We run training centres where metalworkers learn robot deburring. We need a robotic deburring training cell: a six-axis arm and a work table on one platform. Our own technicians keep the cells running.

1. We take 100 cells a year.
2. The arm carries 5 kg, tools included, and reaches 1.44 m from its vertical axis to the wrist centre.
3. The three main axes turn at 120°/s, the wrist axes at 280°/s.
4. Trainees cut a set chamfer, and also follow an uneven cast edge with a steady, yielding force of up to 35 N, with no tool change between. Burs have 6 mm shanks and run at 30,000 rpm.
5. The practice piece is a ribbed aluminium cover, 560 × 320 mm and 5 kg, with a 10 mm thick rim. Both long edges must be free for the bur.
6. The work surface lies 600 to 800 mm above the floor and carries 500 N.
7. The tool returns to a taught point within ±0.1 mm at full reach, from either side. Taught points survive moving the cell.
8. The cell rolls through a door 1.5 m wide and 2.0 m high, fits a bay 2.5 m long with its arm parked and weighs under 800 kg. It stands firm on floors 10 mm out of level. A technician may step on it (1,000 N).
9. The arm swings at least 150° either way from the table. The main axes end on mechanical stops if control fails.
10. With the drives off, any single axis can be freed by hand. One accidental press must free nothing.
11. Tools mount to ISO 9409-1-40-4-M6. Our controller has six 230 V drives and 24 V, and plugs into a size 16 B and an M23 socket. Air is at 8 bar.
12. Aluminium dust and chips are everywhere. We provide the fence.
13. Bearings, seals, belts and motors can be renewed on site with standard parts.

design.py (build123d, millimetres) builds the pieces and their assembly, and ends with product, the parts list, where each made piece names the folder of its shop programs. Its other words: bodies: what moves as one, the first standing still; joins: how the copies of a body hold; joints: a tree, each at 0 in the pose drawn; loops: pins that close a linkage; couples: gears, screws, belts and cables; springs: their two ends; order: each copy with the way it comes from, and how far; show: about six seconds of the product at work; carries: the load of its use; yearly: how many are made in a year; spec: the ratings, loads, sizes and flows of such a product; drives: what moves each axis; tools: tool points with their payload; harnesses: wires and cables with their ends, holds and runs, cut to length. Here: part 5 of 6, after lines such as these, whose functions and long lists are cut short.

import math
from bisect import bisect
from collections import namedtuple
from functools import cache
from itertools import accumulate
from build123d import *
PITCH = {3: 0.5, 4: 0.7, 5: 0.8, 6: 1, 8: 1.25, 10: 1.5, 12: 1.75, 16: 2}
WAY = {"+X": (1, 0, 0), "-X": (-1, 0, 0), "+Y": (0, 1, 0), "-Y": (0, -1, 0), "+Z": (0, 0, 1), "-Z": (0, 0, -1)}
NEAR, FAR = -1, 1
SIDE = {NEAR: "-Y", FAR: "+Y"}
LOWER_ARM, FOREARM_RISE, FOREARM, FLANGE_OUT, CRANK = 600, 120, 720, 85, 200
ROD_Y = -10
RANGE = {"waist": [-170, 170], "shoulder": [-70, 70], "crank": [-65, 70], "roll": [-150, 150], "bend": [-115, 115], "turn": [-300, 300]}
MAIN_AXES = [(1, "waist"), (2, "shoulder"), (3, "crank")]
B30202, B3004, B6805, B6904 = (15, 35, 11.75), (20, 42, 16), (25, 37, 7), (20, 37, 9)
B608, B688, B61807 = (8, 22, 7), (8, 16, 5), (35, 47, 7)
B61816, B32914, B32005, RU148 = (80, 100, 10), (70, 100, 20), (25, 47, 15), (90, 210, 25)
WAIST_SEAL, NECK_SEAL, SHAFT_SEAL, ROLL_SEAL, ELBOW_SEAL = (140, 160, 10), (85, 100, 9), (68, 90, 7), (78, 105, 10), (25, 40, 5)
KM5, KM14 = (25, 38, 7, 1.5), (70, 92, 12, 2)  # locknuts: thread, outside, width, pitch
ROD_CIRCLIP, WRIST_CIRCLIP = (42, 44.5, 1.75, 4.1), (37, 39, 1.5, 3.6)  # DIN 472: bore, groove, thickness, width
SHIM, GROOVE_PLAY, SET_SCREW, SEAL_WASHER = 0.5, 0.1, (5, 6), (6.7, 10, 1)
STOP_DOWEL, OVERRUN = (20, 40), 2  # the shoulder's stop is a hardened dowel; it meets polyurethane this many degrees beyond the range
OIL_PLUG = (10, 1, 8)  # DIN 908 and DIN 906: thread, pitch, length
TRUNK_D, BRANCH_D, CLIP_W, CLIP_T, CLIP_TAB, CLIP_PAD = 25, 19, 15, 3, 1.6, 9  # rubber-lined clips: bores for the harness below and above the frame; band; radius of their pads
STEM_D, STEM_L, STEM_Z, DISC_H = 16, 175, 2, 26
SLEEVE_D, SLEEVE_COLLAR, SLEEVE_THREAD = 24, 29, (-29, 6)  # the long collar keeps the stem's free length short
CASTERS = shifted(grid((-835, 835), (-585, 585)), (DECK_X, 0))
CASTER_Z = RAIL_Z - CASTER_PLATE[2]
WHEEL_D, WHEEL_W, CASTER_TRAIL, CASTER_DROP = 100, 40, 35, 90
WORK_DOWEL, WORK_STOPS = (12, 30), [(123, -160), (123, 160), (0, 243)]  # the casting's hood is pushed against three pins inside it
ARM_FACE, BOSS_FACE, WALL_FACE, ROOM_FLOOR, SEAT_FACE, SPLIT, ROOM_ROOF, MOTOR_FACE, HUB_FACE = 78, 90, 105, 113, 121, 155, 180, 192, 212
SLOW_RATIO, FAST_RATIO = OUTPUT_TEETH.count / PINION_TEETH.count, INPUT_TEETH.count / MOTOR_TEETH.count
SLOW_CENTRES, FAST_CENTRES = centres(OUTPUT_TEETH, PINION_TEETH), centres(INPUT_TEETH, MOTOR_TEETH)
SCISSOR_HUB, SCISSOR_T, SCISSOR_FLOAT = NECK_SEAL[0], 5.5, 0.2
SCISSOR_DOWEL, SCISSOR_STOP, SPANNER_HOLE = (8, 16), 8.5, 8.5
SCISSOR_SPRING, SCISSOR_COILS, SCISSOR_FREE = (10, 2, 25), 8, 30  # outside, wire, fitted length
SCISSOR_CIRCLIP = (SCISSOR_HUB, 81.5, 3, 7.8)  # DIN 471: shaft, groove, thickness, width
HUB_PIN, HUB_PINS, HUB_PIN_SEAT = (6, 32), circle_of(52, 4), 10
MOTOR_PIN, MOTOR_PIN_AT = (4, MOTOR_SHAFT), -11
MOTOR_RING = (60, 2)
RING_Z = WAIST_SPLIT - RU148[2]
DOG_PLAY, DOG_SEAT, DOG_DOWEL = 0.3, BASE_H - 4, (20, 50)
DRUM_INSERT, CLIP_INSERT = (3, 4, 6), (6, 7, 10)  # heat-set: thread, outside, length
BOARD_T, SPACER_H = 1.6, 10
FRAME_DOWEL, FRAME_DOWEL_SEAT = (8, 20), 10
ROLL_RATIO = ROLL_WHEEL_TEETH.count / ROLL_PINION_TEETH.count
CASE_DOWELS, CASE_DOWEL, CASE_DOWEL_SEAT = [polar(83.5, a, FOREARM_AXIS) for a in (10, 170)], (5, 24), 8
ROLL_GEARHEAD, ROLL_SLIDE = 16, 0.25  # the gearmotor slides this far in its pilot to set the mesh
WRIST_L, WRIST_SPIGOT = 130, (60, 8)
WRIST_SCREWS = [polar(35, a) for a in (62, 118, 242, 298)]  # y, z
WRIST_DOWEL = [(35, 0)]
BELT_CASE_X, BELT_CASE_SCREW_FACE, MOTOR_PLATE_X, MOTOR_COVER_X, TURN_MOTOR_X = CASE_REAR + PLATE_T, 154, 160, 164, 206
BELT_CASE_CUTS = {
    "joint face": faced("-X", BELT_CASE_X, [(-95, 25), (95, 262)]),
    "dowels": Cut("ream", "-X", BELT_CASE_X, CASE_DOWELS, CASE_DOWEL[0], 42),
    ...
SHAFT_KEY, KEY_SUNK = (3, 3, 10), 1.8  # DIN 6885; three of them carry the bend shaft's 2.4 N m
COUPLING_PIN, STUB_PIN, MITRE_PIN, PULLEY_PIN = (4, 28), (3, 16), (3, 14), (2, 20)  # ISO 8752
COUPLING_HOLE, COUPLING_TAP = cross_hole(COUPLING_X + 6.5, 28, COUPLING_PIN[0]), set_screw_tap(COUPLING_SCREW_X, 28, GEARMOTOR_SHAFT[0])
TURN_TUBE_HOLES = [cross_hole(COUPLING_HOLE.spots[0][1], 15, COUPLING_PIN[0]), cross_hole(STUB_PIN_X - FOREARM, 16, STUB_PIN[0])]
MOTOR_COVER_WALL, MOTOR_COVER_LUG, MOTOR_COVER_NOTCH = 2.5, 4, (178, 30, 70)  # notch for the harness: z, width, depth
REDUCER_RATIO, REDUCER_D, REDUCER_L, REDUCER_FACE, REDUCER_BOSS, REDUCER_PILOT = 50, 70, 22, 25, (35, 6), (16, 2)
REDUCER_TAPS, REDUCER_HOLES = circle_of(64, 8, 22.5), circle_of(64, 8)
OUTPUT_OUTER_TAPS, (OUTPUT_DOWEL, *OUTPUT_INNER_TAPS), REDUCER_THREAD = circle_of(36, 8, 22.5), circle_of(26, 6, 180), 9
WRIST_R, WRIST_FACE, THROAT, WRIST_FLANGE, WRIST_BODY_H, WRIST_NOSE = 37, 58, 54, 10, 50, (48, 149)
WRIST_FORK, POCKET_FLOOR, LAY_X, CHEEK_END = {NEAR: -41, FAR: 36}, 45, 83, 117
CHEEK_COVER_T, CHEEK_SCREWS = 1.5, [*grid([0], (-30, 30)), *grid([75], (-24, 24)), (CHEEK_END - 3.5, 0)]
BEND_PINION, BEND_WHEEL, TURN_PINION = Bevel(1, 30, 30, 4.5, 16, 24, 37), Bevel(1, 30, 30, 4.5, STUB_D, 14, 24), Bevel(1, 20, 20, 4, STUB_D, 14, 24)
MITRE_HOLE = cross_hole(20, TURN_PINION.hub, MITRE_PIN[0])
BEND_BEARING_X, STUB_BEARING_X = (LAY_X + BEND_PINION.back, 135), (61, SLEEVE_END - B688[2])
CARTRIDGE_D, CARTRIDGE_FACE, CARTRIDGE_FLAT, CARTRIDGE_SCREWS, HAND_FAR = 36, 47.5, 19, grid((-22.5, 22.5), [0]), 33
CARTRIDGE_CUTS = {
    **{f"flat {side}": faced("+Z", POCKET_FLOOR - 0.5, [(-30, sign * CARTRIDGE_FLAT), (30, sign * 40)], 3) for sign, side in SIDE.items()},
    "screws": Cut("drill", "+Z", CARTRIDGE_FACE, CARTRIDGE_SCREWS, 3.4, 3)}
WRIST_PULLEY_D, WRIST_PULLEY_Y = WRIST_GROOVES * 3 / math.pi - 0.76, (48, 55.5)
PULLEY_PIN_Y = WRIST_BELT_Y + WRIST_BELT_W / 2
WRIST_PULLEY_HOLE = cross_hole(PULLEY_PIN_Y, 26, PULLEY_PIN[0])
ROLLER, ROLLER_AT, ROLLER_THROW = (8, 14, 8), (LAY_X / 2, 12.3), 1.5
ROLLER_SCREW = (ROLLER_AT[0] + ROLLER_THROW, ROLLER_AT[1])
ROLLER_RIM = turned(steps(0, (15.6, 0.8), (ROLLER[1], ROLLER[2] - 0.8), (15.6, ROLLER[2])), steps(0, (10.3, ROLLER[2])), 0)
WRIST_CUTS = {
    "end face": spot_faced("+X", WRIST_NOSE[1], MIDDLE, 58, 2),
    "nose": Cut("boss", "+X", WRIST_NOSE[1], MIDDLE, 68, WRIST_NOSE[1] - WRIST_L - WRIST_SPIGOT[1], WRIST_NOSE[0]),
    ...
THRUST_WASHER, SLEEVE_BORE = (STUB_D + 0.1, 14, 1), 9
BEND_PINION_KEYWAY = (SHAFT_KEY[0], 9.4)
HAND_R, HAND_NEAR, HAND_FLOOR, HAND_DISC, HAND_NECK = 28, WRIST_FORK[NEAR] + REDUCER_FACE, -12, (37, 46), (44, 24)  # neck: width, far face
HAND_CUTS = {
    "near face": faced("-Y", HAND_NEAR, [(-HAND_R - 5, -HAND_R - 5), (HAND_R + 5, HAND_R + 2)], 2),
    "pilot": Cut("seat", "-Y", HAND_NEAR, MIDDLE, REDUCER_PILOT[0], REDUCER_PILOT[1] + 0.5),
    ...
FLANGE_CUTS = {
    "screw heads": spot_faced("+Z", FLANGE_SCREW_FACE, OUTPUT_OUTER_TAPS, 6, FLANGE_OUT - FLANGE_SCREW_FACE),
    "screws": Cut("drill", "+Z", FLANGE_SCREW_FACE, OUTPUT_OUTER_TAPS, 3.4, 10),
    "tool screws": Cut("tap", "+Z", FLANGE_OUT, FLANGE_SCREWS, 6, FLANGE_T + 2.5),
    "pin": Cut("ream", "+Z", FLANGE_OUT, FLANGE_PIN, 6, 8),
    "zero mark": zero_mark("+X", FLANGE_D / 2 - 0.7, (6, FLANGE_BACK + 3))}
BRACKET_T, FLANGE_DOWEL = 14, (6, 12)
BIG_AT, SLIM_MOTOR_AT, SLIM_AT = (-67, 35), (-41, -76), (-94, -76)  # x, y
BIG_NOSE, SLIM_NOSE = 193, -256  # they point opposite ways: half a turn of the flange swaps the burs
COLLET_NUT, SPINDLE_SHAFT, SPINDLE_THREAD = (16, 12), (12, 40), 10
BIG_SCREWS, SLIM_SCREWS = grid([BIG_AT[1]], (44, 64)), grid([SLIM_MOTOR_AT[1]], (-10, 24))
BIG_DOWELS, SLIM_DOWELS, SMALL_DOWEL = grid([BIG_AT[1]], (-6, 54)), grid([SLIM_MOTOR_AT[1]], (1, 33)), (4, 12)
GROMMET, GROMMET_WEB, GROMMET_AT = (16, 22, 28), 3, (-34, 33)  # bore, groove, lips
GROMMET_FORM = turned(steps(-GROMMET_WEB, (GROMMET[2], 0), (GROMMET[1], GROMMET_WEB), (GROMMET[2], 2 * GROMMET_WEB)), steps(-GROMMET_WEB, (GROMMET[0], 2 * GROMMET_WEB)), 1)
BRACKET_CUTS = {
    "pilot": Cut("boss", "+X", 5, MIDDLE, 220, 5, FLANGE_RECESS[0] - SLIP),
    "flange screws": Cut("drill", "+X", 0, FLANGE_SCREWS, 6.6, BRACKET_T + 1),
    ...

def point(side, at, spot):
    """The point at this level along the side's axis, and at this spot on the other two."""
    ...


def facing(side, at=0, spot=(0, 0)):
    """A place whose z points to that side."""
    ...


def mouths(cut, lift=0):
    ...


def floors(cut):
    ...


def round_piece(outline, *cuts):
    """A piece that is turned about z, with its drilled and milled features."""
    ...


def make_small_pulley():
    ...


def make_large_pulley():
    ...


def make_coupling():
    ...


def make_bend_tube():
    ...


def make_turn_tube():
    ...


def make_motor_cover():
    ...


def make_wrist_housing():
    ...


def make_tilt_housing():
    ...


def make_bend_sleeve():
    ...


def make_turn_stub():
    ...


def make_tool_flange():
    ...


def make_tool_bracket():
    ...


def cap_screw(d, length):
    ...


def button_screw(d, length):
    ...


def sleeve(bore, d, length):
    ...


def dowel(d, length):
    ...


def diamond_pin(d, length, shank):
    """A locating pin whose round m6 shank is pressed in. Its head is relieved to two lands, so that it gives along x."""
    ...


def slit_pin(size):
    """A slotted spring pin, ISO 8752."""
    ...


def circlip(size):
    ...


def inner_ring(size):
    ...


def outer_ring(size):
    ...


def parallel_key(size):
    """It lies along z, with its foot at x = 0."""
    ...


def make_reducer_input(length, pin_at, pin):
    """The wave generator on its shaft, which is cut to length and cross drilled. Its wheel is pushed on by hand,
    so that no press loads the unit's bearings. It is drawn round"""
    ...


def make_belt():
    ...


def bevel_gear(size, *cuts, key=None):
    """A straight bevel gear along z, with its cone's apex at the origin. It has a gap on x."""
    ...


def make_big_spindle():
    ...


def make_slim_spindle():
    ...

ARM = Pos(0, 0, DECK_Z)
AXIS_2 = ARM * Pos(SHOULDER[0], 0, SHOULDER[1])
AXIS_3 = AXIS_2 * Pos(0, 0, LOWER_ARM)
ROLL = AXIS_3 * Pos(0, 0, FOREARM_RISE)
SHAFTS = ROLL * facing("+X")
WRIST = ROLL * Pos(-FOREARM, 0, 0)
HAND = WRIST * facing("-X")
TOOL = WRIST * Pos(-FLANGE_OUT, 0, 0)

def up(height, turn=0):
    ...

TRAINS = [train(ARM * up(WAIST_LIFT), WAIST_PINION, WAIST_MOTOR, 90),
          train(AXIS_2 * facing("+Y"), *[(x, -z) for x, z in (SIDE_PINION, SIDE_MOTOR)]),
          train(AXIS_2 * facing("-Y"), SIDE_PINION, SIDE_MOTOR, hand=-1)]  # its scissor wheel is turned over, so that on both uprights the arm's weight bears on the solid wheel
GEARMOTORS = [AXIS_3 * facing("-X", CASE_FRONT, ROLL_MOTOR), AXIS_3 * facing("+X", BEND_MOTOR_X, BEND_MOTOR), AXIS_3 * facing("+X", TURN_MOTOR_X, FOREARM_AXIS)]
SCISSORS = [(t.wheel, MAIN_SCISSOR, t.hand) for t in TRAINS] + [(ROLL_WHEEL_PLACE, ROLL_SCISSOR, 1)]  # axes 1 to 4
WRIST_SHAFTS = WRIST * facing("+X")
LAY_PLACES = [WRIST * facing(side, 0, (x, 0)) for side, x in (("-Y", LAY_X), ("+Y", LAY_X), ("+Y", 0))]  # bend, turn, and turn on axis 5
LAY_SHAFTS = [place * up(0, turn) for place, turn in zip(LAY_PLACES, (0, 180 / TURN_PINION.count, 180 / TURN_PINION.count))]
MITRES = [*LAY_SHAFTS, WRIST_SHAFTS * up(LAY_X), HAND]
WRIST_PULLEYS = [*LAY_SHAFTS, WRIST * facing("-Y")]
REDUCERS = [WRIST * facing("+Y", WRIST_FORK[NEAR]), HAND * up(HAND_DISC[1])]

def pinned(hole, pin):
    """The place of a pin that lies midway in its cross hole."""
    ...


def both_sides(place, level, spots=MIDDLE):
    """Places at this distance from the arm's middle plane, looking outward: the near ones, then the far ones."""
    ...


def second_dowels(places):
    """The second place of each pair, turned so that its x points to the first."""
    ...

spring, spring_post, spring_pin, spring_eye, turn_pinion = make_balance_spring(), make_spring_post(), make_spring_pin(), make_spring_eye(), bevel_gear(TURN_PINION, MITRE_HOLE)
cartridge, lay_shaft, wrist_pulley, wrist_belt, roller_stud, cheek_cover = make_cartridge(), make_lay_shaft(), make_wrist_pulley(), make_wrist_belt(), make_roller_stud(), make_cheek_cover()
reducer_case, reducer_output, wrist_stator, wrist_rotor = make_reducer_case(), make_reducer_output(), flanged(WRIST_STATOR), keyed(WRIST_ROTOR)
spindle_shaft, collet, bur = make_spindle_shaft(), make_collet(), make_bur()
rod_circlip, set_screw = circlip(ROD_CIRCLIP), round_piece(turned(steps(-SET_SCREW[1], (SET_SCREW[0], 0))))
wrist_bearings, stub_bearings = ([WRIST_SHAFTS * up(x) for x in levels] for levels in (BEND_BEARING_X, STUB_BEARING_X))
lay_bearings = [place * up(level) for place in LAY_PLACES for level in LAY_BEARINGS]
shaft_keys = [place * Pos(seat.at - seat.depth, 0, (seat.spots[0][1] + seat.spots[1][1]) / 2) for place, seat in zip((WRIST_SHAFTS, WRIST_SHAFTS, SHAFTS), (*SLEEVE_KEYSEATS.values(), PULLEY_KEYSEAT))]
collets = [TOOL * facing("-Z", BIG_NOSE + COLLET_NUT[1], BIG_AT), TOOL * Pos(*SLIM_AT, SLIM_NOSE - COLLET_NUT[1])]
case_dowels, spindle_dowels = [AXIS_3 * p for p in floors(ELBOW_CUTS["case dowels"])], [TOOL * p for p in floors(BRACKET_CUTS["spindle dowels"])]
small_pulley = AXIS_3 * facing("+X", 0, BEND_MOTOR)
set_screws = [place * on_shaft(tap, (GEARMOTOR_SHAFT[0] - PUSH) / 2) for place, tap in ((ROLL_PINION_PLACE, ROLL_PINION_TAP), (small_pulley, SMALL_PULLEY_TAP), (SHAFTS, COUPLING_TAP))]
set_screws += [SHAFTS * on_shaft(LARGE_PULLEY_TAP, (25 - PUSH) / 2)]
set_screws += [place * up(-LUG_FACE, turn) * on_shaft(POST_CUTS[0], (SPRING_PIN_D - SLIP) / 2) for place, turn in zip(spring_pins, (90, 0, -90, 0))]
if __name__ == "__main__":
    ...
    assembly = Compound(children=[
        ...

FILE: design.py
        small_pulley * make_small_pulley(),  # Small pulley-1
        SHAFTS * make_large_pulley(),  # Large pulley-1
        *[place * set_screw for place in set_screws],  # Set screw
        AXIS_3 * make_belt(),  # Belt-1
        SHAFTS * up(BELT_CASE_X - B6805[2]) * inner_ring(B6805),  # Tube bearing inner-1
        SHAFTS * up(BELT_CASE_X - B6805[2]) * outer_ring(B6805),  # Tube bearing outer-1
        SHAFTS * make_bend_tube(),  # Bend tube-1
        SHAFTS * make_turn_tube(),  # Turn tube-1
        SHAFTS * make_coupling(),  # Coupling-1
        SHAFTS * pinned(COUPLING_HOLE, COUPLING_PIN) * slit_pin(COUPLING_PIN),  # Coupling pin-1
        SHAFTS * pinned(TURN_TUBE_HOLES[1], STUB_PIN) * slit_pin(STUB_PIN),  # Stub pin-1
        AXIS_3 * make_motor_cover(),  # Motor cover-1
        *[AXIS_3 * p * cap_screw(4, 12) for p in mouths(BELT_CASE_CUTS["cover screws"], MOTOR_COVER_LUG)],  # Motor cover screw

        WRIST * make_wrist_housing(),  # Wrist housing-1
        *[WRIST * facing("-X", WRIST_L - WRIST_FLANGE, spot) * cap_screw(5, 20) for spot in WRIST_SCREWS],  # Wrist screw
        WRIST * facing("+X", WRIST_L - 6, WRIST_DOWEL[0]) * dowel(*SMALL_DOWEL),  # Wrist dowel-1
        WRIST_SHAFTS * make_bend_sleeve(),  # Bend sleeve-1
        *[place * parallel_key(SHAFT_KEY) for place in shaft_keys],  # Shaft key
        WRIST_SHAFTS * up(BEND_BEARING_X[1] + B6904[2] + GROOVE_PLAY / 2) * circlip(WRIST_CIRCLIP),  # Wrist circlip-1
        WRIST_SHAFTS * make_turn_stub(),  # Turn stub-1
        WRIST_SHAFTS * up(LAY_X + TURN_PINION.back) * sleeve(*THRUST_WASHER),  # Thrust washer-1
        *[place * inner_ring(B688) for place in stub_bearings],  # Stub bearing inner
        *[place * outer_ring(B688) for place in stub_bearings],  # Stub bearing outer
        *[place * inner_ring(B6904) for place in wrist_bearings],  # Wrist bearing inner
        *[place * outer_ring(B6904) for place in wrist_bearings],  # Wrist bearing outer
        WRIST_SHAFTS * up(LAY_X) * bevel_gear(BEND_PINION, key=BEND_PINION_KEYWAY),  # Bend pinion-1
        MITRES[0] * bevel_gear(BEND_WHEEL, MITRE_HOLE),  # Bend wheel-1
        *[place * turn_pinion for place in MITRES[1:]],  # Turn pinion
        *[place * pinned(MITRE_HOLE, MITRE_PIN) * slit_pin(MITRE_PIN) for place in MITRES],  # Mitre pin
        *[place * cartridge for place in LAY_PLACES],  # Cartridge
        *[place * p * cap_screw(3, 8) for place in LAY_PLACES for p in mouths(CARTRIDGE_CUTS["screws"])],  # Cartridge screw
        *[place * inner_ring(B608) for place in lay_bearings],  # Lay bearing inner
        *[place * outer_ring(B608) for place in lay_bearings],  # Lay bearing outer
        *[place * lay_shaft for place in LAY_SHAFTS],  # Lay shaft
        *[place * wrist_pulley for place in WRIST_PULLEYS],  # Wrist pulley
        *[place * pinned(WRIST_PULLEY_HOLE, PULLEY_PIN) * slit_pin(PULLEY_PIN) for place in WRIST_PULLEYS],  # Pulley pin
        *[WRIST * Pos(0, sign * PULLEY_PIN_Y) * wrist_belt for sign in SIDE],  # Wrist belt
        *[place * roller_stud for place in both_sides(WRIST, 0, [ROLLER_AT])],  # Roller stud
        *[place * inner_ring(ROLLER) for place in both_sides(WRIST, CARTRIDGE_FACE, [ROLLER_AT])],  # Roller bearing inner
        *[place * round_piece(ROLLER_RIM) for place in both_sides(WRIST, CARTRIDGE_FACE, [ROLLER_AT])],  # Roller bearing outer
        *[place * button_screw(3, 16) for place in both_sides(WRIST, CARTRIDGE_FACE + ROLLER[2], [ROLLER_SCREW])],  # Roller screw
        *[WRIST * facing(side, sign * WRIST_FACE) * cheek_cover for sign, side in SIDE.items()],  # Cheek cover
        *[place * button_screw(3, 8) for place in both_sides(WRIST, WRIST_FACE + CHEEK_COVER_T, CHEEK_SCREWS)],  # Cheek screw
        REDUCERS[0] * reducer_case,  # Bend reducer case-1
        REDUCERS[0] * reducer_output,  # Bend reducer output-1
        REDUCERS[0] * make_reducer_input(WRIST_PULLEY_Y[1] + WRIST_FORK[NEAR], PULLEY_PIN_Y + WRIST_FORK[NEAR], PULLEY_PIN),  # Bend reducer input-1
        *[WRIST * p * cap_screw(3, 12) for p in mouths(WRIST_CUTS["reducer screws"])],  # Bend reducer screw
        HAND * make_tilt_housing(),  # Tilt housing-1
        *[HAND * facing("+Y", HAND_FLOOR, spot) * cap_screw(4, 12) for spot in HAND_CUTS["screws"].spots],  # Hand screw
        HAND * facing("-Y", HAND_FLOOR, HAND_CUTS["dowel"].spots[0]) * dowel(*SMALL_DOWEL),  # Hand dowel-1
        LAY_PLACES[2] * up(HAND_FAR - B61807[2]) * inner_ring(B61807),  # Hand bearing inner-1
        LAY_PLACES[2] * up(HAND_FAR - B61807[2]) * outer_ring(B61807),  # Hand bearing outer-1
        REDUCERS[1] * reducer_case,  # Turn reducer case-1
        REDUCERS[1] * reducer_output,  # Turn reducer output-1
        REDUCERS[1] * make_reducer_input(HAND_DISC[1] - 9, HAND_DISC[1] - MITRE_HOLE.spots[0][1], MITRE_PIN),  # Turn reducer input-1
        *[REDUCERS[1] * Pos(x, y, REDUCER_L) * cap_screw(3, 30) for x, y in REDUCER_HOLES],  # Turn reducer screw
        HAND * make_tool_flange(),  # Tool flange-1
        *[HAND * p * cap_screw(3, 16) for p in mouths(FLANGE_CUTS["screws"])],  # Output screw

        TOOL * make_tool_bracket(),  # Tool bracket-1
        TOOL * facing("+X", -BRACKET_T, GROMMET_AT) * round_piece(GROMMET_FORM),  # Hose grommet-1
        TOOL * floors(BRACKET_CUTS["pin"])[0] * diamond_pin(*FLANGE_DOWEL, BRACKET_CUTS["pin"].depth),  # Flange diamond pin-1
        *[TOOL * p * cap_screw(6, 16) for p in floors(BRACKET_CUTS["flange screw heads"])],  # Flange screw
        TOOL * make_big_spindle(),  # Chamfering spindle-1
        collets[0] * spindle_shaft,  # Chamfering shaft-1
        collets[0] * collet,  # Chamfering collet-1
        TOOL * make_slim_spindle(),  # Floating spindle-1
        collets[1] * spindle_shaft,  # Floating shaft-1
        collets[1] * collet,  # Floating collet-1
        *[place * bur for place in collets],  # Bur
        *[place * dowel(*SMALL_DOWEL) for place in spindle_dowels[::2]],  # Spindle dowel
        *[place * diamond_pin(*SMALL_DOWEL, BRACKET_CUTS["spindle dowels"].depth) for place in second_dowels(spindle_dowels)],  # Spindle diamond pin
        *[TOOL * p * cap_screw(5, 16) for p in mouths(BRACKET_CUTS["spindle screws"])],  # Spindle screw
    ])


# ---------------------------------------------------------------- the product

ORANGE, WHITE, STEEL = "#f8743c paint", "#f1f1ef paint", "steel"
S235, C45, GEAR_STEEL, IRON, DUCTILE = "mild steel S235", "steel C45", "case-hardening steel 16MnCr5", "cast iron", "ductile iron"
A356, ALUMINIUM, DC01, TOUGH_STEEL = "aluminium A356", "aluminium 6061-T6", "steel DC01", "alloy steel 42CrMo4"
MAIN_MOTOR = "AC servo motor 230 V 1 kW 4.8 N m 2000 rpm, flange 100, shaft bored for a plug-in pinion and sealed by an FKM lip to run under oil, with 24 V brake and resolver"
ROLL_GEARMOTOR = "AC servo motor 230 V 200 W 0.64 N m with low-backlash planetary gearbox 16:1, 24 V brake and resolver, IP65 with round sockets"
WRIST_MOTOR = "AC servo motor 230 V 200 W 0.64 N m 3000 rpm (6000 at most), flange 60, with 24 V brake and resolver, IP65 with round sockets"
REDUCER = "sealed strain wave gear unit size 17, 50:1, 21 N m (44 peak), with crossed roller output bearing and %s input shaft"
BIG_SPINDLE = "chamfering spindle with air motor 340 W 30000 rpm 6.2 bar, collet 6"
SLIM_SPINDLE = "floating deburring spindle with air motor 300 W 30000 rpm 6.2 bar, float 7.5 mm at 13 to 42 N, collet 6"
SPINDLES, SPRING_END = ("Chamfering", "Floating"), ("Spring pin", "Eye bush", "Spring eye")
LAY_GEARS = [(1, "bend lay shaft", "Bend wheel-1"), (2, "turn lay shaft", "Turn pinion-1"), (3, "cross shaft", "Turn pinion-2")]
CASTER = "swivel caster 100 x 40, polyurethane, 140 high, 400 kg"
X, Y, Z, FRONT, LEFT, DOWN = (WAY[side] for side in ("+X", "+Y", "+Z", "-X", "-Y", "-Z"))


def at(place, x=0, y=0, z=0):
    return [round(v, 3) for v in (place * Pos(x, y, z)).position]


def way(place, x=0, y=0, z=0):
    return [round(a - b, 3) for a, b in zip(at(place, x, y, z), at(place))]


def each(name, first, last=None):
    """Copies 1 to first, or first to last."""
    return [f"{name}-{k}" for k in (range(first, last + 1) if last else range(1, first + 1))]


def numbered(k, *names):
    return [f"{name}-{k}" for name in names]


def rings(name, *numbers):
    return [f"{name} bearing {ring}-{k}" for k in numbers for ring in ("inner", "outer")]


def dowel_pair(name, *numbers):
    return [f"{name} {kind}-{k}" for k in numbers for kind in ("dowel", "diamond pin")]


def made(material, finish, *names, **more):
    return {name: {"folder": name.lower().replace(" ", "_"), "material": material, "finish": finish, **more} for name in names}


def bought(what, grams, finish=STEEL, material="steel", threads=()):
    return {"bought": what, "grams": grams, "finish": finish, "material": material, **({"threads": threads} if threads else {})}


def thread(male, d, start, end, pitch=None, side="+Z", spot=(0, 0)):
    return {"male": male, "d": d, "pitch": pitch or PITCH[d], "from": point(side, start, spot), "to": point(side, end, spot)}


def bearing(name, what, grams=None):
    return {f"{name} bearing {ring}": bought(what, round(grams * share)) if grams else {"bought": what} for ring, share in (("inner", 0.4), ("outer", 0.6))}


def small_motor(name, what, **grams):
    return {f"{name} {part}": bought(what, weight, STEEL if part in ("output", "rotor") else WHITE) for part, weight in {**grams, "brake": 400, "resolver": 120}.items()}


def small_case(name, k):
    return numbered(k, *(f"{name} {part}" for part in ("stator", "brake", "resolver")))

def strain_wave(name, shaft):
    tapped = lambda d, face, into, spots: [thread(False, d, face, face + into * REDUCER_THREAD, spot=spot) for spot in spots]
    return {f"{name} reducer case": bought(REDUCER % shaft, 340, WHITE, threads=tapped(3, 0, 1, REDUCER_TAPS)), f"{name} reducer input": bought(REDUCER % shaft, 90),
            f"{name} reducer output": bought(REDUCER % shaft, 170, threads=tapped(3, REDUCER_FACE, -1, OUTPUT_OUTER_TAPS) + tapped(4, REDUCER_FACE, -1, OUTPUT_INNER_TAPS))}


def reducer(name):
    return [f"{name} reducer {part}-1" for part in ("case", "input", "output")]


def motor_case(k):
    return numbered(k, "Main stator", "Main brake", "Main resolver", "Main connection box")


def seal(size, grams):
    return bought("radial shaft seal %d x %d x %d NBR" % size, grams, "black rubber", "rubber NBR")


def seated(name, k, shaft, housing):
    # inner rings sit tight on k5; outer rings are pushed into H7 and held by shoulders, circlips or preload, or float
    return [[f"{name} bearing inner-{k}", shaft, "press"], [f"{name} bearing outer-{k}", housing, "press"]]


def joined(how, piece, others):
    return [[other, piece, how] for other in others]


def hinge(name, on, moves, place, axis, **more):
    return {"name": name, "type": "hinge", "on": on, "moves": moves, "at": at(place), "axis": axis, **({"range": RANGE[name]} if name in RANGE else {}), **more}


def put(copies, source=None, travel=40, **more):
    return {"put": [copies] if isinstance(copies, str) else copies, **({"from": source, "travel": travel} if source else {}), **more}


def group(name, first, *later):
    return {"group": name, "steps": [put(first), *later]}


def lay_unit(k, gear):
    """A cartridge with its shaft, mitre gear and pulley. The outer bearing goes on the bare shaft first, so that an anvil backs each inner ring."""
    outward, inward, sideways = (way(LAY_SHAFTS[k - 1], *v) for v in (Z, DOWN, X))
    return group(f"cartridge {k}", f"Cartridge-{k}", put(rings("Lay", 2 * k - 1), inward, 15),
                 group(f"lay shaft {k}", f"Lay shaft-{k}", put(rings("Lay", 2 * k), outward, 20)), put(f"@lay shaft {k}", outward, 50),
                 put(gear, inward, 20), put(f"Mitre pin-{k}", sideways, 20), put(f"Wrist pulley-{k}", outward, 15), put(f"Pulley pin-{k}", sideways, 30))


def scissor_parts(k):
    """Axis k's scissor wheel, springs and dowels; the stop's dowel comes last."""
    before, upto = (sum(scissor.springs for _, scissor, _ in SCISSORS[:n]) for n in (k - 1, k))
    return [*each("Scissor wheel", 3), "Roll scissor wheel-1"][k - 1], each("Scissor spring", before + 1, upto), each("Scissor dowel", before + k, upto + k)


def scissor_copies(k):
    wheel, springs, dowels = scissor_parts(k)
    return [wheel, *springs, *dowels]


def scissor_unit(k):
    """The scissor wheel is laid over the free springs and wound back with a face spanner, until the stop's dowel can be pressed in."""
    (place, scissor, hand), (wheel, springs, dowels) = SCISSORS[k - 1], scissor_parts(k)
    outward, wound = way(place, z=1), round(math.degrees((SCISSOR_FREE - SCISSOR_SPRING[2]) / scissor.r), 1)
    return [put(springs, outward, 20), group(f"scissor {k}", wheel, put(dowels[:-1], outward, 20)),
            put(f"@scissor {k}", outward, 70, turn={"at": at(place), "axis": outward, "angle": hand * wound}), put(dowels[-1], outward, 20)]


def gear_set(k, wheel, *bearings):
    """The output wheel and the pinion shaft of a main axis. Scissor wheel and bearings go on at the bench, and they go into the housing in mesh."""
    place = TRAINS[k - 1].pinion
    outward, inward = way(place, z=1), way(place, z=-1)
    apart = [round((a - b) / SLOW_CENTRES, 3) for a, b in zip(at(place), at(TRAINS[k - 1].wheel))]
    return [group(f"first stage {k}", f"Pinion shaft-{k}", put(f"Pinion key-{k}", way(place, x=1), 15), put(f"Input wheel-{k}", outward),
                  put(rings("Pinion", 2 * k), outward, 20), put(rings("Pinion", 2 * k - 1), inward, 20)),
            group(f"gear set {k}", wheel, *scissor_unit(k), put(f"Scissor circlip-{k}", outward, 60),
                  *[put(rings("Taper", n), source, 60) for n, source in zip(bearings, (inward, outward))], put(f"@first stage {k}", apart, 90)),
            put(f"@gear set {k}", outward, 110)]


def main_motor(k, source):
    return [put(f"Motor O-ring-{k}", source, 20),
            group(f"motor {k}", motor_case(k) + [f"Main rotor-{k}"], put(f"Motor pinion-{k}", [-v for v in source]), put(f"Motor pin-{k}", way(TRAINS[k - 1].motor_pinion, x=1), 30)),
            put(f"@motor {k}", source, 60), put(each("Motor screw", 4 * k - 3, 4 * k), source, 200)]


def upright_train(k, source, cover, side):
    """Axis k's wheels, cover and motor, once the lower arm is in; side is 1 near, 2 far."""
    n = k - 1
    return [*gear_set(k, f"Output wheel-{n}", 2 * n - 1, 2 * n), put(each("Hub screw", 8 * n - 7, 8 * n), source, 150), put(each("Hub pin", 4 * n - 3, 4 * n), source, 150),
            put(f"Bore cap-{n}", source, 20), put(dowel_pair("Frame", side + 1), source, 30),
            group(f"cover {k}", cover, *[put(copy, [-v for v in source], 60) for copy in (f"Preload shim-{n}", f"Pinion shim-{k}")]), put(f"@cover {k}", source, 70),
            put(each("Cover screw", 9 * side - 8, 9 * side), source, 60), put([*each("Oil plug", 2 * side - 1, 2 * side), f"Breather-{side + 1}"], source), *main_motor(k, source)]


def spring_unit(k, source):
    # the spring is hooked on both eyes, then drawn out until the upper pin goes in
    return [*[step for n in (2 * k - 1, 2 * k) for step in (group(f"spring eye {n}", f"Spring eye-{n}", put(f"Eye bush-{n}", source, 30)), put(f"@spring eye {n}", source, 30))],
            put(f"Balance spring-{k}", source, 60), put(each("Spring pin", 2 * k - 1, 2 * k), source, 50), put(f"Set screw-{2 * k + 3}", Z, 20), put(f"Set screw-{2 * k + 4}", X, 20)]


PIECES = {
    **made(S235, ORANGE, "Deck", "Side rail", "End rail", "Cross member", "Arm pad", "Caster plate", "Runner", "Leg", "Top side", "Top end"),
    **made(S235, ORANGE, "Foot sleeve", threads=[thread(False, STEM_D, *SLEEVE_THREAD)]),
    **made(S235, ORANGE, "Foot disc", threads=[thread(False, STEM_D, 0, DISC_H)]),
    **made(S235, "#a4a4a6 paint", "Fixture plate"),
    **made(S235, "zinc steel", "Clamp strap", "Pin washer", "Board tray"),
    **made(S235, WHITE, "Connector panel", "Hatch", "Dog cover", "Rod eye", "Rod tube"),
    **made(DC01, "zinc steel", "Cable guide"),
    **made("structural steel S355", WHITE, "Forearm tube"),
    **made("structural steel S355", STEEL, "Bend tube", "Turn tube"),
    **made(IRON, WHITE, "Base", "Frame", "Waist lid"),
    **made(DUCTILE, WHITE, "Lower arm", "Crank"),
    **made(A356, WHITE, "Near cover", "Far cover", "Belt case", "Wrist housing", "Tilt housing"),
    **made(A356 + "-T6", WHITE, "Elbow housing"),
    **made(GEAR_STEEL, STEEL, "Waist hub", "Waist wheel", "Output wheel", "Pinion shaft", "Input wheel", "Motor pinion", "Roll wheel", "Roll pinion"),
    **made(C45, STEEL, "Locating sleeve", "Coupling", "Stop dog", "Tail bush", "Cartridge", "Roller stud"),
    **made(C45, WHITE, "Bearing carrier", "Spring post", "Spring eye"),
    **made(TOUGH_STEEL, STEEL, "Rod pin", "Elbow pin", "Lay shaft", "Bend sleeve", "Turn stub", "Tool flange"),
    **made(TOUGH_STEEL, WHITE, "Spring pin"),
    **made(ALUMINIUM, WHITE, "Case plate", "Equipment pad", "Cheek cover"),
    **made(ALUMINIUM, "aluminium", "Small pulley", "Large pulley", "Wrist pulley", "Motor plate", "Tool bracket"),
    **made("spring steel", WHITE, "Balance spring"),
    **made("PC-ABS V0", "white plastic", "Motor cover"),
    **made("PA12", "white plastic", "Roll hood"),
    **made("FR4", "green plastic", "Measurement board", "Brake board"),
    **made("PA12", "white plastic", "Cable drum"), **made(S235, WHITE, "Drum plate", "Button guard"), **made("stainless steel 304", STEEL, "Glide plate"), **made(TOUGH_STEEL, STEEL, "Tail pin"),
    **made(GEAR_STEEL, STEEL, "Scissor wheel", "Roll scissor wheel"), **made("spring steel", STEEL, "Scissor spring"),
    "Workpiece": {**bought("raw aluminium casting for practice, ribbed cover 560 x 320", 5200, "aluminium", "aluminium"), "prop": True},
    **{name + " screw": {"bought": "ISO4762 " + size} for name, size in {
        "Caster": "M8x12", "Table": "M8x12", "Fixture": "M8x12", "Clamp": "M8x35", "Panel": "M6x16", "Socket": "M4x8", "Earth": "M4x6", "Board": "M3x6", "Battery": "M3x6",
        "Mount": "M5x10", "Waist": "M8x90", "Ring": "M8x30", "Lid": "M8x30", "Cover": "M8x25", "Hub": "M8x40", "Motor": "M8x20", "Carrier": "M6x35", "Pin": "M6x12",
        "Guide": "M4x10", "Valve": "M4x25", "Pad": "M6x20", "Case": "M5x50", "Gearmotor": "M5x16", "Motor cover": "M4x12", "Wrist": "M5x20", "Hood": "M4x12",
        "Cartridge": "M3x8", "Bend reducer": "M3x12", "Hand": "M4x12", "Turn reducer": "M3x30", "Output": "M3x16",
        "Flange": "M6x16", "Spindle": "M5x16", "Hatch": "M5x10", "Tension": "M6x20", "Earth bar": "M4x12",
        "Drum": "M3x10", "Drum plate": "M6x12", "Clip": "M6x12", "Guard": "M4x10"}.items()},
    **{name + " screw": {"bought": "ISO7380 " + size} for name, size in {"Roller": "M3x16", "Cheek": "M3x8"}.items()}, "Dog cover screw": {"bought": "ISO10642 M8x20"},
    **{name + " dowel": {"bought": "ISO2338 %dx%d" % size} for name, size in {
        "Frame": FRAME_DOWEL, "Case": CASE_DOWEL, "Wrist": SMALL_DOWEL, "Hand": SMALL_DOWEL, "Spindle": SMALL_DOWEL, "Work": WORK_DOWEL}.items()},
    **{name + " diamond pin": bought("hardened locating dowel %d x %d with round shank m6 and diamond head" % size, grams)
       for name, size, grams in (("Frame", FRAME_DOWEL, 6), ("Case", CASE_DOWEL, 2.5), ("Flange", FLANGE_DOWEL, 2), ("Spindle", SMALL_DOWEL, 0.9))},
    **{name + " dowel": bought("hardened dowel pin ISO 8734 %d x %d" % size, grams) for name, size, grams in (("Stop", STOP_DOWEL, 98), ("Dog", DOG_DOWEL, 123), ("Scissor", SCISSOR_DOWEL, 6.3))},
    **{name + " insert": {"bought": f"INSERT M{size[0]}x{size[2]}"} for name, size in (("Drum", DRUM_INSERT), ("Clip", CLIP_INSERT))},
    "Base bolt": {"bought": "ISO4762 M16x70"}, "Base washer": {"bought": "ISO7089 M16"}, "Earth washer": {"bought": "ISO7089 M4"}, "Tension washer": {"bought": "ISO7089 M6"},
    "Foot stem": {"bought": f"ROD M{STEM_D}x{STEM_L}", "finish": ORANGE}, "Foot nut": {"bought": f"ISO4035 M{STEM_D}"},
    "Set screw": {"bought": "ISO4026 M%dx%d" % SET_SCREW}, "Motor O-ring": {"bought": "ORING %dx%d" % MOTOR_RING, "material": "rubber NBR"},
    **{name + " pin": bought("slotted pin ISO 8752 %d x %d" % size, round(size[0] ** 2 * size[1] / 250, 1))
       for name, size in (("Hub", HUB_PIN), ("Motor", MOTOR_PIN), ("Coupling", COUPLING_PIN), ("Stub", STUB_PIN), ("Mitre", MITRE_PIN), ("Pulley", PULLEY_PIN))},
    **{name + " circlip": bought(f"circlip DIN 472 {size[0]} x {size[2]}", 5, material="spring steel") for name, size in (("Rod", ROD_CIRCLIP), ("Wrist", WRIST_CIRCLIP))},
    "Scissor circlip": bought(f"circlip DIN 471 {SCISSOR_HUB} x {SCISSOR_CIRCLIP[2]}", 37, material="spring steel"),
    "Carrier washer": bought("bonded sealing washer for M6", 0.4),
    "Preload shim": bought("laminated shim 90 x 99.8, peeled to set the preload", 6), "Pinion shim": bought("laminated shim 28 x 34.8, peeled to leave 0.02 of end float", 1.3),
    "Caster top": bought(CASTER, 400, ORANGE), "Caster fork": bought(CASTER, 500, ORANGE), "Caster wheel": bought(CASTER, 1300, "#f8743c plastic"),
    **bearing("Tube", "BEARING 6805"), **bearing("Wrist", "BEARING 6904"), **bearing("Lay", "BEARING 608"), **bearing("Stub", "BEARING 688"),  # all with rubber seals
    **bearing("Pinion", "tapered roller bearing 30202 15 x 35 x 11.75", 55), **bearing("Hand", "ball bearing 61807-2RS 35 x 47 x 7", 30), **bearing("Roller", "pair of flanged ball bearings MF148ZZ 8 x 14 x 4", 5),
    **bearing("Waist", "crossed roller bearing RU148 90 x 210 x 25", 4900), **bearing("Taper", "tapered roller bearing 32914 70 x 100 x 20", 490),
    **bearing("Rod", "double-row ball bearing 3004-2RS 20 x 42 x 16", 90), **bearing("Support", "ball bearing 61816-2RS 80 x 100 x 10", 150), **bearing("Elbow", "tapered roller bearing 32005 25 x 47 x 15", 115),
    "Waist seal": seal(WAIST_SEAL, 110), "Neck seal": seal(NECK_SEAL, 30), "Shaft seal": seal(SHAFT_SEAL, 40), "Roll seal": seal(ROLL_SEAL, 45), "Elbow seal": seal(ELBOW_SEAL, 6),
    "Bore cap": bought("sealing cap 60 x 8 NBR", 25, "black rubber", "rubber NBR"), "Elbow cap": bought("sealing cap 47 x 4 NBR", 12, WHITE, "rubber NBR"),
    "Window cap": bought("sealing cap 22 x 4 NBR", 3, WHITE, "rubber NBR"), "Hole plug": bought("rubber push-in plug of 7", 0.3, "white plastic", "rubber EPDM"),
    "Hose grommet": bought("rubber grommet, bore 16, for a hole of 22 in a panel of 3", 3, "black rubber", "rubber NBR"),
    "Button boot": bought("silicone push-button boot for a panel hole of 10", 0.4, "black rubber", "silicone rubber"),
    **{name + " locknut": bought(f"bearing locknut {code} M{size[0]} x {size[3]}", grams, threads=[thread(False, size[0], 0, size[2], size[3])])
       for name, code, size, grams in (("Elbow", "KM5", KM5, 28), ("Roll", "KM14", KM14, 230))},
    "Pinion key": bought("parallel key DIN 6885 6 x 6 x 14", 4), "Roll key": bought("parallel key DIN 6885 low form 8 x 5 x 14", 4), "Shaft key": bought("parallel key DIN 6885 3 x 3 x 10", 0.7),
    **{name: bought(what, grams, WHITE, threads=[thread(True, OIL_PLUG[0], 0, -OIL_PLUG[2], OIL_PLUG[1])]) for name, what, grams in (
        ("Oil plug", "screw plug DIN 908 M10 x 1 with sealing ring", 6), ("Drain plug", "taper screw plug DIN 906 M10 x 1", 4), ("Breather", "breather plug M10 x 1 with sintered filter", 12))},
    **{name + " buffer": bought("polyurethane buffer 92 Shore A, " + size, grams, "dark grey rubber", "polyurethane rubber") for name, size, grams in (
        ("Waist", "rod 30 x 63", 53), ("Shoulder", "block 44 x 22 x 50", 58), ("Crank", "block 25 x 50 x 30", 45))},
    "Eye bush": bought("PTFE-lined plain bush 14 x 16 x 25", 9, "bronze", "bronze"), "Thrust washer": bought("PTFE-lined thrust washer 8 x 14 x 1", 0.8, "bronze", "bronze"),
    "Main stator": bought(MAIN_MOTOR, 3000, WHITE), "Main rotor": bought(MAIN_MOTOR, 1400), "Main brake": bought(MAIN_MOTOR, 900, WHITE),
    "Main resolver": bought(MAIN_MOTOR, 150, "copper"), "Main connection box": bought(MAIN_MOTOR, 350, WHITE, "aluminium"),
    **small_motor("Roll", ROLL_GEARMOTOR, gearhead=450, output=250, stator=650, rotor=250), **small_motor("Wrist", WRIST_MOTOR, stator=800, rotor=340),
    **strain_wave("Bend", "short"), **strain_wave("Turn", "long"),
    "Belt": {**bought("toothed belt 290-5M, 9 wide", 11, "black rubber", "rubber CR"), "flexible": True},
    "Wrist belt": {**bought("toothed belt 252-3MGT, 6 wide", 4, "black rubber", "rubber CR"), "flexible": True},
    "Bend pinion": bought("hardened mitre gear module 1, 30 teeth, bore 16 with keyway", 50), "Bend wheel": bought("hardened mitre gear module 1, 30 teeth, soft hub cross-drilled", 26),
    "Turn pinion": bought("hardened mitre gear module 1, 20 teeth, soft hub cross-drilled", 17),
    "Spacer": bought("hexagon spacer M3 x 10, male and female", 2, "brass", "brass", [thread(True, 3, 0, -4), thread(False, 3, SPACER_H, 3)]),
    "Cable mount": bought("screw-on cable tie mount M5", 3, "white plastic", "PA6"),
    **{name + " clip": bought(f"rubber-lined clip DIN 3016 {d} x {CLIP_W}, for M6", grams, "zinc steel") for name, d, grams in (("Trunk", TRUNK_D, 17), ("Branch", BRANCH_D, 14))},
    "Battery": bought("lithium primary battery pack 7.2 V 2.6 Ah with fuse, blocking diode and holder", 55, "black plastic", "ABS"),
    "Power socket": bought("heavy-duty panel connector 16 B, 32 poles + PE, 16 A 500 V", 130, "grey paint", "aluminium"),
    "Earth bar": bought("brass earth bar, 10 ways", 42, "brass", "brass"),
    "Signal socket": bought("M23 panel socket, 12 poles", 50, "chrome", "brass", [thread(True, 20, 0, -10, 1.5)]),
    "Air inlet": bought("push-in bulkhead fitting M16 x 1.5", 45, "chrome", "brass", [thread(True, 16, 0, -18, 1.5)]),
    "Valve block": bought("valve manifold 24 V 3 W: two spindle valves behind a 6.2 bar regulator, float valve with precision regulator", 220, "light grey plastic", "aluminium"),
    "Chamfering spindle": bought(BIG_SPINDLE, 2200, "aluminium", "aluminium", [thread(False, 5, -BRACKET_T, -BRACKET_T - SPINDLE_THREAD, side="+X", spot=spot) for spot in BIG_SCREWS]),
    "Floating spindle": bought(SLIM_SPINDLE, 1400, STEEL, "aluminium", [thread(False, 5, -BRACKET_T, -BRACKET_T - SPINDLE_THREAD, side="+X", spot=spot) for spot in SLIM_SCREWS]),
    "Chamfering shaft": bought(BIG_SPINDLE, 50), "Floating shaft": bought(SLIM_SPINDLE, 50),
    "Chamfering collet": {**bought(BIG_SPINDLE, 2.5), "flexible": True}, "Floating collet": {**bought(SLIM_SPINDLE, 2.5), "flexible": True},
    "Bur": bought("carbide bur 10 x 14, steel shank 6", 15)}

BODIES = {
    "platform": ["Deck-1"],
    **{f"caster fork {k}": [f"Caster fork-{k}"] for k in range(1, 5)},
    **{f"caster wheel {k}": [f"Caster wheel-{k}"] for k in range(1, 5)},
    "frame": [*numbered(1, "Frame", "Waist lid", "Near cover", "Far cover", "Waist bearing outer", "Waist seal", "Neck seal", "Bearing carrier", "Support bearing inner"),
              *numbered(1, "Cable drum", "Drum plate", "Clip insert"), *each("Drum insert", 4), *each("Drum screw", 4), *each("Drum plate screw", 2), *each("Trunk clip", 2, 3), *each("Clip screw", 2, 3),
              *each("Ring screw", 12), *each("Lid screw", 12), *dowel_pair("Frame", 1, 2, 3), *each("Cover screw", 18), *each("Oil plug", 4), *each("Shaft seal", 2),
              *each("Preload shim", 2), *each("Carrier washer", 6), *each("Pinion shim", 3), *each("Drain plug", 2), *each("Breather", 3), "Set screw-5", "Set screw-7",
              *each("Taper bearing outer", 4), *each("Pinion bearing outer", 6), *motor_case(1), *motor_case(2), *motor_case(3), *each("Motor O-ring", 3),
              *each("Motor screw", 12), *each("Carrier screw", 6), *each("Shoulder buffer", 2), *each("Cable mount", 2, 3), *each("Mount screw", 2, 3), *numbered(1, *SPRING_END), *numbered(3, *SPRING_END), *each("Balance spring", 2)],
    **{f"{axis} pinion": numbered(k, "Pinion shaft", "Pinion key", "Input wheel") + each("Pinion bearing inner", 2 * k - 1, 2 * k) for k, axis in MAIN_AXES},
    **{f"{axis} rotor": numbered(k, "Main rotor", "Motor pinion", "Motor pin") for k, axis in MAIN_AXES},
    "lower arm": [*numbered(1, "Lower arm", "Output wheel", "Bore cap", "Support bearing outer"), *each("Hub screw", 8), *each("Taper bearing inner", 2), *each("Crank buffer", 2), *scissor_copies(2), "Scissor circlip-2",
                  *each("Hub pin", 4), *each("Branch clip", 2), *each("Clip screw", 4, 5), "Stop dowel-1", "Set screw-6", "Set screw-8", "Earth washer-3", "Earth screw-3",
                  *each("Elbow pin", 2), *each("Elbow bearing inner", 2), *each("Elbow locknut", 2), *each("Spring post", 2), *numbered(2, *SPRING_END), *numbered(4, *SPRING_END)],
    "crank": [*numbered(1, "Crank", "Rod pin", "Rod bearing inner"), *each("Pin washer", 2), *each("Pin screw", 2), "Output wheel-2", "Bore cap-2",
              *each("Hub screw", 9, 16), *each("Hub pin", 5, 8), *each("Taper bearing inner", 3, 4), *scissor_copies(3), "Scissor circlip-3"],
    "rod": ["Rod tube-1", *each("Rod eye", 2), *each("Rod bearing outer", 2), *each("Rod circlip", 2)],
    "elbow housing": [*numbered(1, "Elbow housing", "Case plate", "Belt case", "Motor cover", "Roll seal", "Belt", "Tube bearing outer", "Cable guide", "Valve block"),
                      *numbered(1, "Roll hood", "Window cap", "Earth washer", "Earth screw", "Roll gearhead"), *each("Hood screw", 2), *each("Elbow seal", 2),
                      "Motor plate-1", *each("Tension washer", 2), *each("Tension screw", 2), "Tail pin-1", "Tail bush-1", "Pin washer-3", "Pin screw-3",
                      "Rod bearing inner-2", *each("Elbow bearing outer", 2), *each("Elbow cap", 2), *each("Taper bearing outer", 5, 6),
                      *dowel_pair("Case", 1), *each("Case screw", 8), *small_case("Roll", 1), *small_case("Wrist", 1), *small_case("Wrist", 2),
                      *each("Gearmotor screw", 12), *each("Motor cover screw", 4), *each("Guide screw", 2), *each("Valve screw", 2)],
    "forearm": [*numbered(1, "Forearm tube", "Equipment pad", "Roll key", "Roll wheel", "Roll locknut", "Wrist housing", "Wrist dowel"), *each("Taper bearing inner", 5, 6), *each("Pad screw", 2), *scissor_copies(4),
                *numbered(1, "Wrist circlip", "Stub bearing outer", "Hand bearing inner", "Bend reducer case"), *each("Bend reducer screw", 8), *each("Cartridge", 3), *each("Cartridge screw", 6),
                *[copy for name in ("Wrist bearing outer", "Wrist belt", "Roller stud", "Roller bearing inner", "Roller screw", "Cheek cover") for copy in each(name, 2)],
                *each("Wrist screw", 4), *each("Lay bearing outer", 6), *each("Cheek screw", 10), "Cable mount-4", "Mount screw-4"],
    "roll pinion": ["Roll pinion-1", "Roll output-1", "Set screw-1"], "roll rotor": ["Roll rotor-1"],
    "bend rotor": ["Small pulley-1", "Wrist rotor-1", "Set screw-2"],
    "bend shaft": [*numbered(1, "Bend tube", "Bend sleeve", "Bend pinion", "Large pulley", "Tube bearing inner"), "Set screw-4", "Stub bearing outer-2", *each("Shaft key", 3), *each("Wrist bearing inner", 2)],
    "turn shaft": [*numbered(1, "Turn tube", "Turn stub", "Stub pin", "Thrust washer", "Coupling", "Coupling pin"), "Turn pinion-3", "Mitre pin-4", "Wrist rotor-2", "Set screw-3", *each("Stub bearing inner", 2)],
    **{name: [*numbered(k, "Lay shaft", "Mitre pin", "Wrist pulley", "Pulley pin"), gear, *each("Lay bearing inner", 2 * k - 1, 2 * k)] for k, name, gear in LAY_GEARS},
    **{f"belt roller {k}": [f"Roller bearing outer-{k}"] for k in (1, 2)},
    "bend input": ["Bend reducer input-1", "Wrist pulley-4", "Pulley pin-4"], "turn input": ["Turn reducer input-1", "Turn pinion-4", "Mitre pin-5"],
    "hand": [*numbered(1, "Tilt housing", "Bend reducer output", "Hand dowel", "Hand bearing outer", "Turn reducer case"), *each("Hand screw", 5), *each("Turn reducer screw", 8)],
    "flange": [*numbered(1, "Tool flange", "Turn reducer output", "Tool bracket", "Hose grommet", "Flange diamond pin", "Chamfering spindle", "Floating spindle"),
               *each("Output screw", 8), *each("Flange screw", 4), *dowel_pair("Spindle", 1, 2), *each("Spindle screw", 4)],
    "chamfering bur": ["Chamfering shaft-1", "Chamfering collet-1", "Bur-1"], "floating bur": ["Floating shaft-1", "Floating collet-1", "Bur-2"]}

# Every screw and locknut of the arm and its tools, but for the earth screws, goes in with thread locker, and the gear rooms'
# joint faces and through holes get flange sealant; neither is listed as a join
JOINS = [
    *joined("weld", "Deck-1", each("Side rail", 2) + each("End rail", 2) + each("Cross member", 5) + ["Arm pad-1"]),  # MAG fillet and stitch welds
    *[join for rail in each("Side rail", 2) for join in joined("weld", rail, each("End rail", 2) + each("Cross member", 5))],
    *joined("weld", "Arm pad-1", each("Cross member", 4, 5)),
    *[[f"{name}-{k}", f"Side rail-{2 - k % 2}", "weld"] for name, count in (("Foot sleeve", 6), ("Caster plate", 4)) for k in range(1, count + 1)],
    *[[f"Leg-{k}", f"{name}-{(k + 1) // 2}", "weld"] for k in range(1, 5) for name in ("Runner", "Top side")],
    *[join for rail in each("Top side", 2) for join in joined("weld", rail, each("Top end", 2))],
    *[[f"Foot stem-{k}", f"Foot disc-{k}", "weld"] for k in range(1, 7)],
    *joined("weld", "Rod tube-1", each("Rod eye", 2)),
    *joined("press", "Frame-1", dowel_pair("Frame", 1, 2, 3) + each("Shaft seal", 2) + ["Neck seal-1"]),
    ["Dog dowel-1", "Stop dog-1", "press"], *joined("glue", "Stop dog-1", each("Waist buffer", 2)), *joined("press", "Base-1", each("Hole plug", 4)), *joined("glue", "Frame-1", each("Shoulder buffer", 2)),
    *joined("glue", "Lower arm-1", each("Crank buffer", 2)), *joined("press", "Fixture plate-1", each("Work dowel", 3)), *joined("snap", "Connector panel-1", each("Button boot", 7)),
    *joined("press", "Cable drum-1", each("Drum insert", 4) + ["Clip insert-1"]), ["Glide plate-1", "Deck-1", "glue"],
    ["Waist seal-1", "Waist lid-1", "press"], *seated("Waist", 1, "Waist wheel-1", "Waist lid-1"),
    *[join for k, housing in enumerate(("Waist lid-1", "Frame-1", "Frame-1", "Far cover-1", "Frame-1", "Near cover-1"), 1)
      for join in seated("Pinion", k, f"Pinion shaft-{(k + 1) // 2}", housing)],
    *[join for k, housing in enumerate(("Frame-1", "Far cover-1", "Frame-1", "Near cover-1"), 1) for join in seated("Taper", k, f"Output wheel-{(k + 1) // 2}", housing)],
    *[[f"{a}-{k}", f"{b}-{k}", "press"] for k in (1, 2, 3) for a, b in (("Input wheel", "Pinion shaft"), ("Pinion key", "Pinion shaft"), ("Motor pin", "Main rotor"), ("Motor pin", "Motor pinion"))],
    *[[f"Motor pinion-{k}", f"Main rotor-{k}", "glue"] for k in (1, 2, 3)],  # retaining compound takes up the play; the pin carries the torque
    *joined("press", "Lower arm-1", each("Hub pin", 4)), *joined("press", "Crank-1", each("Hub pin", 5, 8)),
    *[[f"Bore cap-{k}", f"Output wheel-{k}", "press"] for k in (1, 2)],
    *[join for wheel, _, dowels in map(scissor_parts, (1, 2, 3, 4)) for join in joined("press", wheel, dowels)],
    *[[f"Scissor circlip-{k}", wheel, "snap"] for k, wheel in enumerate(("Waist wheel-1", *each("Output wheel", 2)), 1)],
    *seated("Support", 1, "Bearing carrier-1", "Lower arm-1"),
    *joined("press", "Lower arm-1", each("Spring post", 2) + ["Stop dowel-1"]), *joined("glue", "Lower arm-1", each("Elbow pin", 2)),
    ["Rod pin-1", "Crank-1", "press"], *[[f"Rod circlip-{k}", f"Rod eye-{k}", "snap"] for k in (1, 2)], ["Wrist circlip-1", "Wrist housing-1", "snap"],
    *[join for k in (1, 2) for join in (
        *seated("Rod", k, ("Rod pin-1", "Tail pin-1")[k - 1], f"Rod eye-{k}"), *seated("Elbow", k, f"Elbow pin-{k}", "Elbow housing-1"), *seated("Taper", k + 4, "Forearm tube-1", "Elbow housing-1"),
        *seated("Wrist", k, "Bend sleeve-1", "Wrist housing-1"), *seated("Stub", k, "Turn stub-1", ("Wrist housing-1", "Bend sleeve-1")[k - 1]), [f"Roller bearing inner-{k}", f"Roller stud-{k}", "press"])],
    *[[f"Eye bush-{k}", f"Spring eye-{k}", "press"] for k in range(1, 5)],
    *joined("press", "Elbow housing-1", each("Elbow cap", 2) + each("Elbow seal", 2) + dowel_pair("Case", 1) + ["Roll seal-1"]), ["Window cap-1", "Belt case-1", "press"],
    *joined("glue", "Elbow housing-1", ["Tail pin-1", "Tail bush-1"]),
    *joined("press", "Forearm tube-1", ["Roll key-1", "Wrist dowel-1"]),
    *seated("Tube", 1, "Bend tube-1", "Case plate-1"),
    # keys and pins carry the wrist shafts' torque; retaining compound takes up the play
    *joined("press", "Bend sleeve-1", each("Shaft key", 2)), ["Shaft key-3", "Bend tube-1", "press"],
    *joined("glue", "Bend sleeve-1", ["Bend tube-1", "Bend pinion-1"]), ["Turn tube-1", "Turn stub-1", "glue"],
    *joined("press", "Turn stub-1", ["Mitre pin-4", "Stub pin-1"]), ["Mitre pin-4", "Turn pinion-3", "press"],
    *joined("press", "Turn tube-1", ["Stub pin-1", "Coupling pin-1"]), ["Coupling pin-1", "Coupling-1", "press"],
    *[join for k, _, gear in LAY_GEARS for join in joined("press", f"Lay shaft-{k}", [gear, *numbered(k, "Mitre pin", "Wrist pulley", "Pulley pin")])],
    *[join for k in range(1, 7) for join in seated("Lay", k, *numbered((k + 1) // 2, "Lay shaft", "Cartridge"))],
    *[join for shaft, wheel, pin in (BODIES["bend input"], BODIES["turn input"]) for join in ([wheel, shaft, "glue"], [pin, shaft, "press"], [pin, wheel, "press"])],
    ["Hand dowel-1", "Tilt housing-1", "press"], *seated("Hand", 1, "Cartridge-3", "Tilt housing-1"),
    *joined("press", "Tool bracket-1", ["Flange diamond pin-1", *dowel_pair("Spindle", 1, 2)]), ["Hose grommet-1", "Tool bracket-1", "snap"],
    *[[f"Bur-{k}", f"{name} collet-1", "clamp"] for k, name in enumerate(SPINDLES, 1)]]

# The ranges are the controller's. Waist and shoulder meet their buffers 2 degrees further on; those of axis 3 are in the lower arm, 1 degree beyond the elbow's range.
JOINTS = [
    hinge("waist", "platform", "frame", ARM * up(RING_Z + RU148[2] / 2), Z),
    hinge("shoulder", "frame", "lower arm", AXIS_2, LEFT),
    hinge("crank", "frame", "crank", AXIS_2, LEFT),  # axis 3; the controller also keeps it within 70 degrees of axis 2
    hinge("elbow", "lower arm", "elbow housing", AXIS_3, LEFT),
    hinge("rod", "crank", "rod", AXIS_2 * Pos(CRANK, ROD_Y), LEFT),
    hinge("roll", "elbow housing", "forearm", ROLL, X),
    hinge("bend", "forearm", "hand", WRIST, LEFT),
    hinge("turn", "hand", "flange", REDUCERS[1] * up(REDUCER_L), FRONT),
    *[hinge(f"{axis} {part}", "frame", f"{axis} {part}", place, Z if k == 1 else LEFT) for k, axis in MAIN_AXES for part, place in (("pinion", TRAINS[k - 1].pinion * up(SPLIT)), ("rotor", TRAINS[k - 1].motor))],
    *[hinge(name, "elbow housing", name, GEARMOTORS[k], X) for name, k in (("roll pinion", 0), ("roll rotor", 0), ("bend rotor", 1))],
    hinge("bend shaft", "forearm", "bend shaft", WRIST * Pos(BEND_BEARING_X[0], 0), X),
    hinge("turn shaft", "forearm", "turn shaft", WRIST * Pos(STUB_BEARING_X[0], 0), X),
    # the cross shaft runs in the far trunnion, on axis 5; its angle counts from the hand, whose mitre gear it meshes with
    *[hinge(name, "hand" if k == 3 else "forearm", name, LAY_PLACES[k - 1] * up(HAND_FAR), LEFT) for k, name, _ in LAY_GEARS],
    *[hinge(f"belt roller {k}", "forearm", f"belt roller {k}", place, LEFT) for k, place in enumerate(both_sides(WRIST, PULLEY_PIN_Y, [ROLLER_AT]), 1)],
    hinge("bend input", "forearm", "bend input", REDUCERS[0], LEFT),
    hinge("turn input", "hand", "turn input", REDUCERS[1], FRONT),
    hinge("chamfering spindle", "flange", "chamfering bur", TOOL * Pos(*BIG_AT, BIG_NOSE), Z),
    hinge("floating spindle", "flange", "floating bur", TOOL * Pos(*SLIM_AT, SLIM_NOSE), DOWN),  # it also gives 7.5 sideways on its air cushion
    *[joint for k, (x, y) in enumerate(CASTERS, 1) for joint in (
        hinge(f"caster swivel {k}", "platform", f"caster fork {k}", Pos(x, y, CASTER_Z), Z),
        hinge(f"caster wheel {k}", f"caster fork {k}", f"caster wheel {k}", Pos(x + CASTER_TRAIL, y, CASTER_Z - CASTER_DROP), Y))]]

COUPLES = [
    *[couple for (k, axis), wheel in zip(MAIN_AXES, ("Waist wheel-1", "Output wheel-1", "Output wheel-2")) for couple in (
        {"follows": f"{axis} pinion", "drive": axis, "ratio": SLOW_RATIO if k == 1 else -SLOW_RATIO, "between": [f"Pinion shaft-{k}", wheel]},
        {"follows": f"{axis} rotor", "drive": f"{axis} pinion", "ratio": -FAST_RATIO, "between": [f"Motor pinion-{k}", f"Input wheel-{k}"]})],
    {"follows": "roll pinion", "drive": "roll", "ratio": -ROLL_RATIO, "between": ["Roll pinion-1", "Roll wheel-1"]},
    {"follows": "roll rotor", "drive": "roll pinion", "ratio": ROLL_GEARHEAD, "between": ["Roll rotor-1", "Roll output-1"], "unit": True},
    *[{"follows": f"{axis} input", "drive": axis, "ratio": -REDUCER_RATIO, "between": reducer(axis.title())[1:], "unit": True} for axis in ("bend", "turn")],
    {"follows": "bend lay shaft", "drive": "bend input", "between": ["Wrist pulley-1", "Wrist pulley-4"], "belt": "Wrist belt-1"},
    {"follows": "bend shaft", "drive": "bend lay shaft", "ratio": -1, "between": ["Bend pinion-1", "Bend wheel-1"]},
    {"follows": "bend rotor", "drive": "bend shaft", "between": ["Small pulley-1", "Large pulley-1"], "belt": "Belt-1"},
    {"follows": "cross shaft", "drive": "turn input", "ratio": 1, "between": ["Turn pinion-2", "Turn pinion-4"]},
    {"follows": "turn lay shaft", "drive": "cross shaft", "between": ["Wrist pulley-2", "Wrist pulley-3"], "belt": "Wrist belt-2"},
    {"follows": "turn shaft", "drive": "turn lay shaft", "ratio": 1, "between": ["Turn pinion-3", "Turn pinion-1"]}]
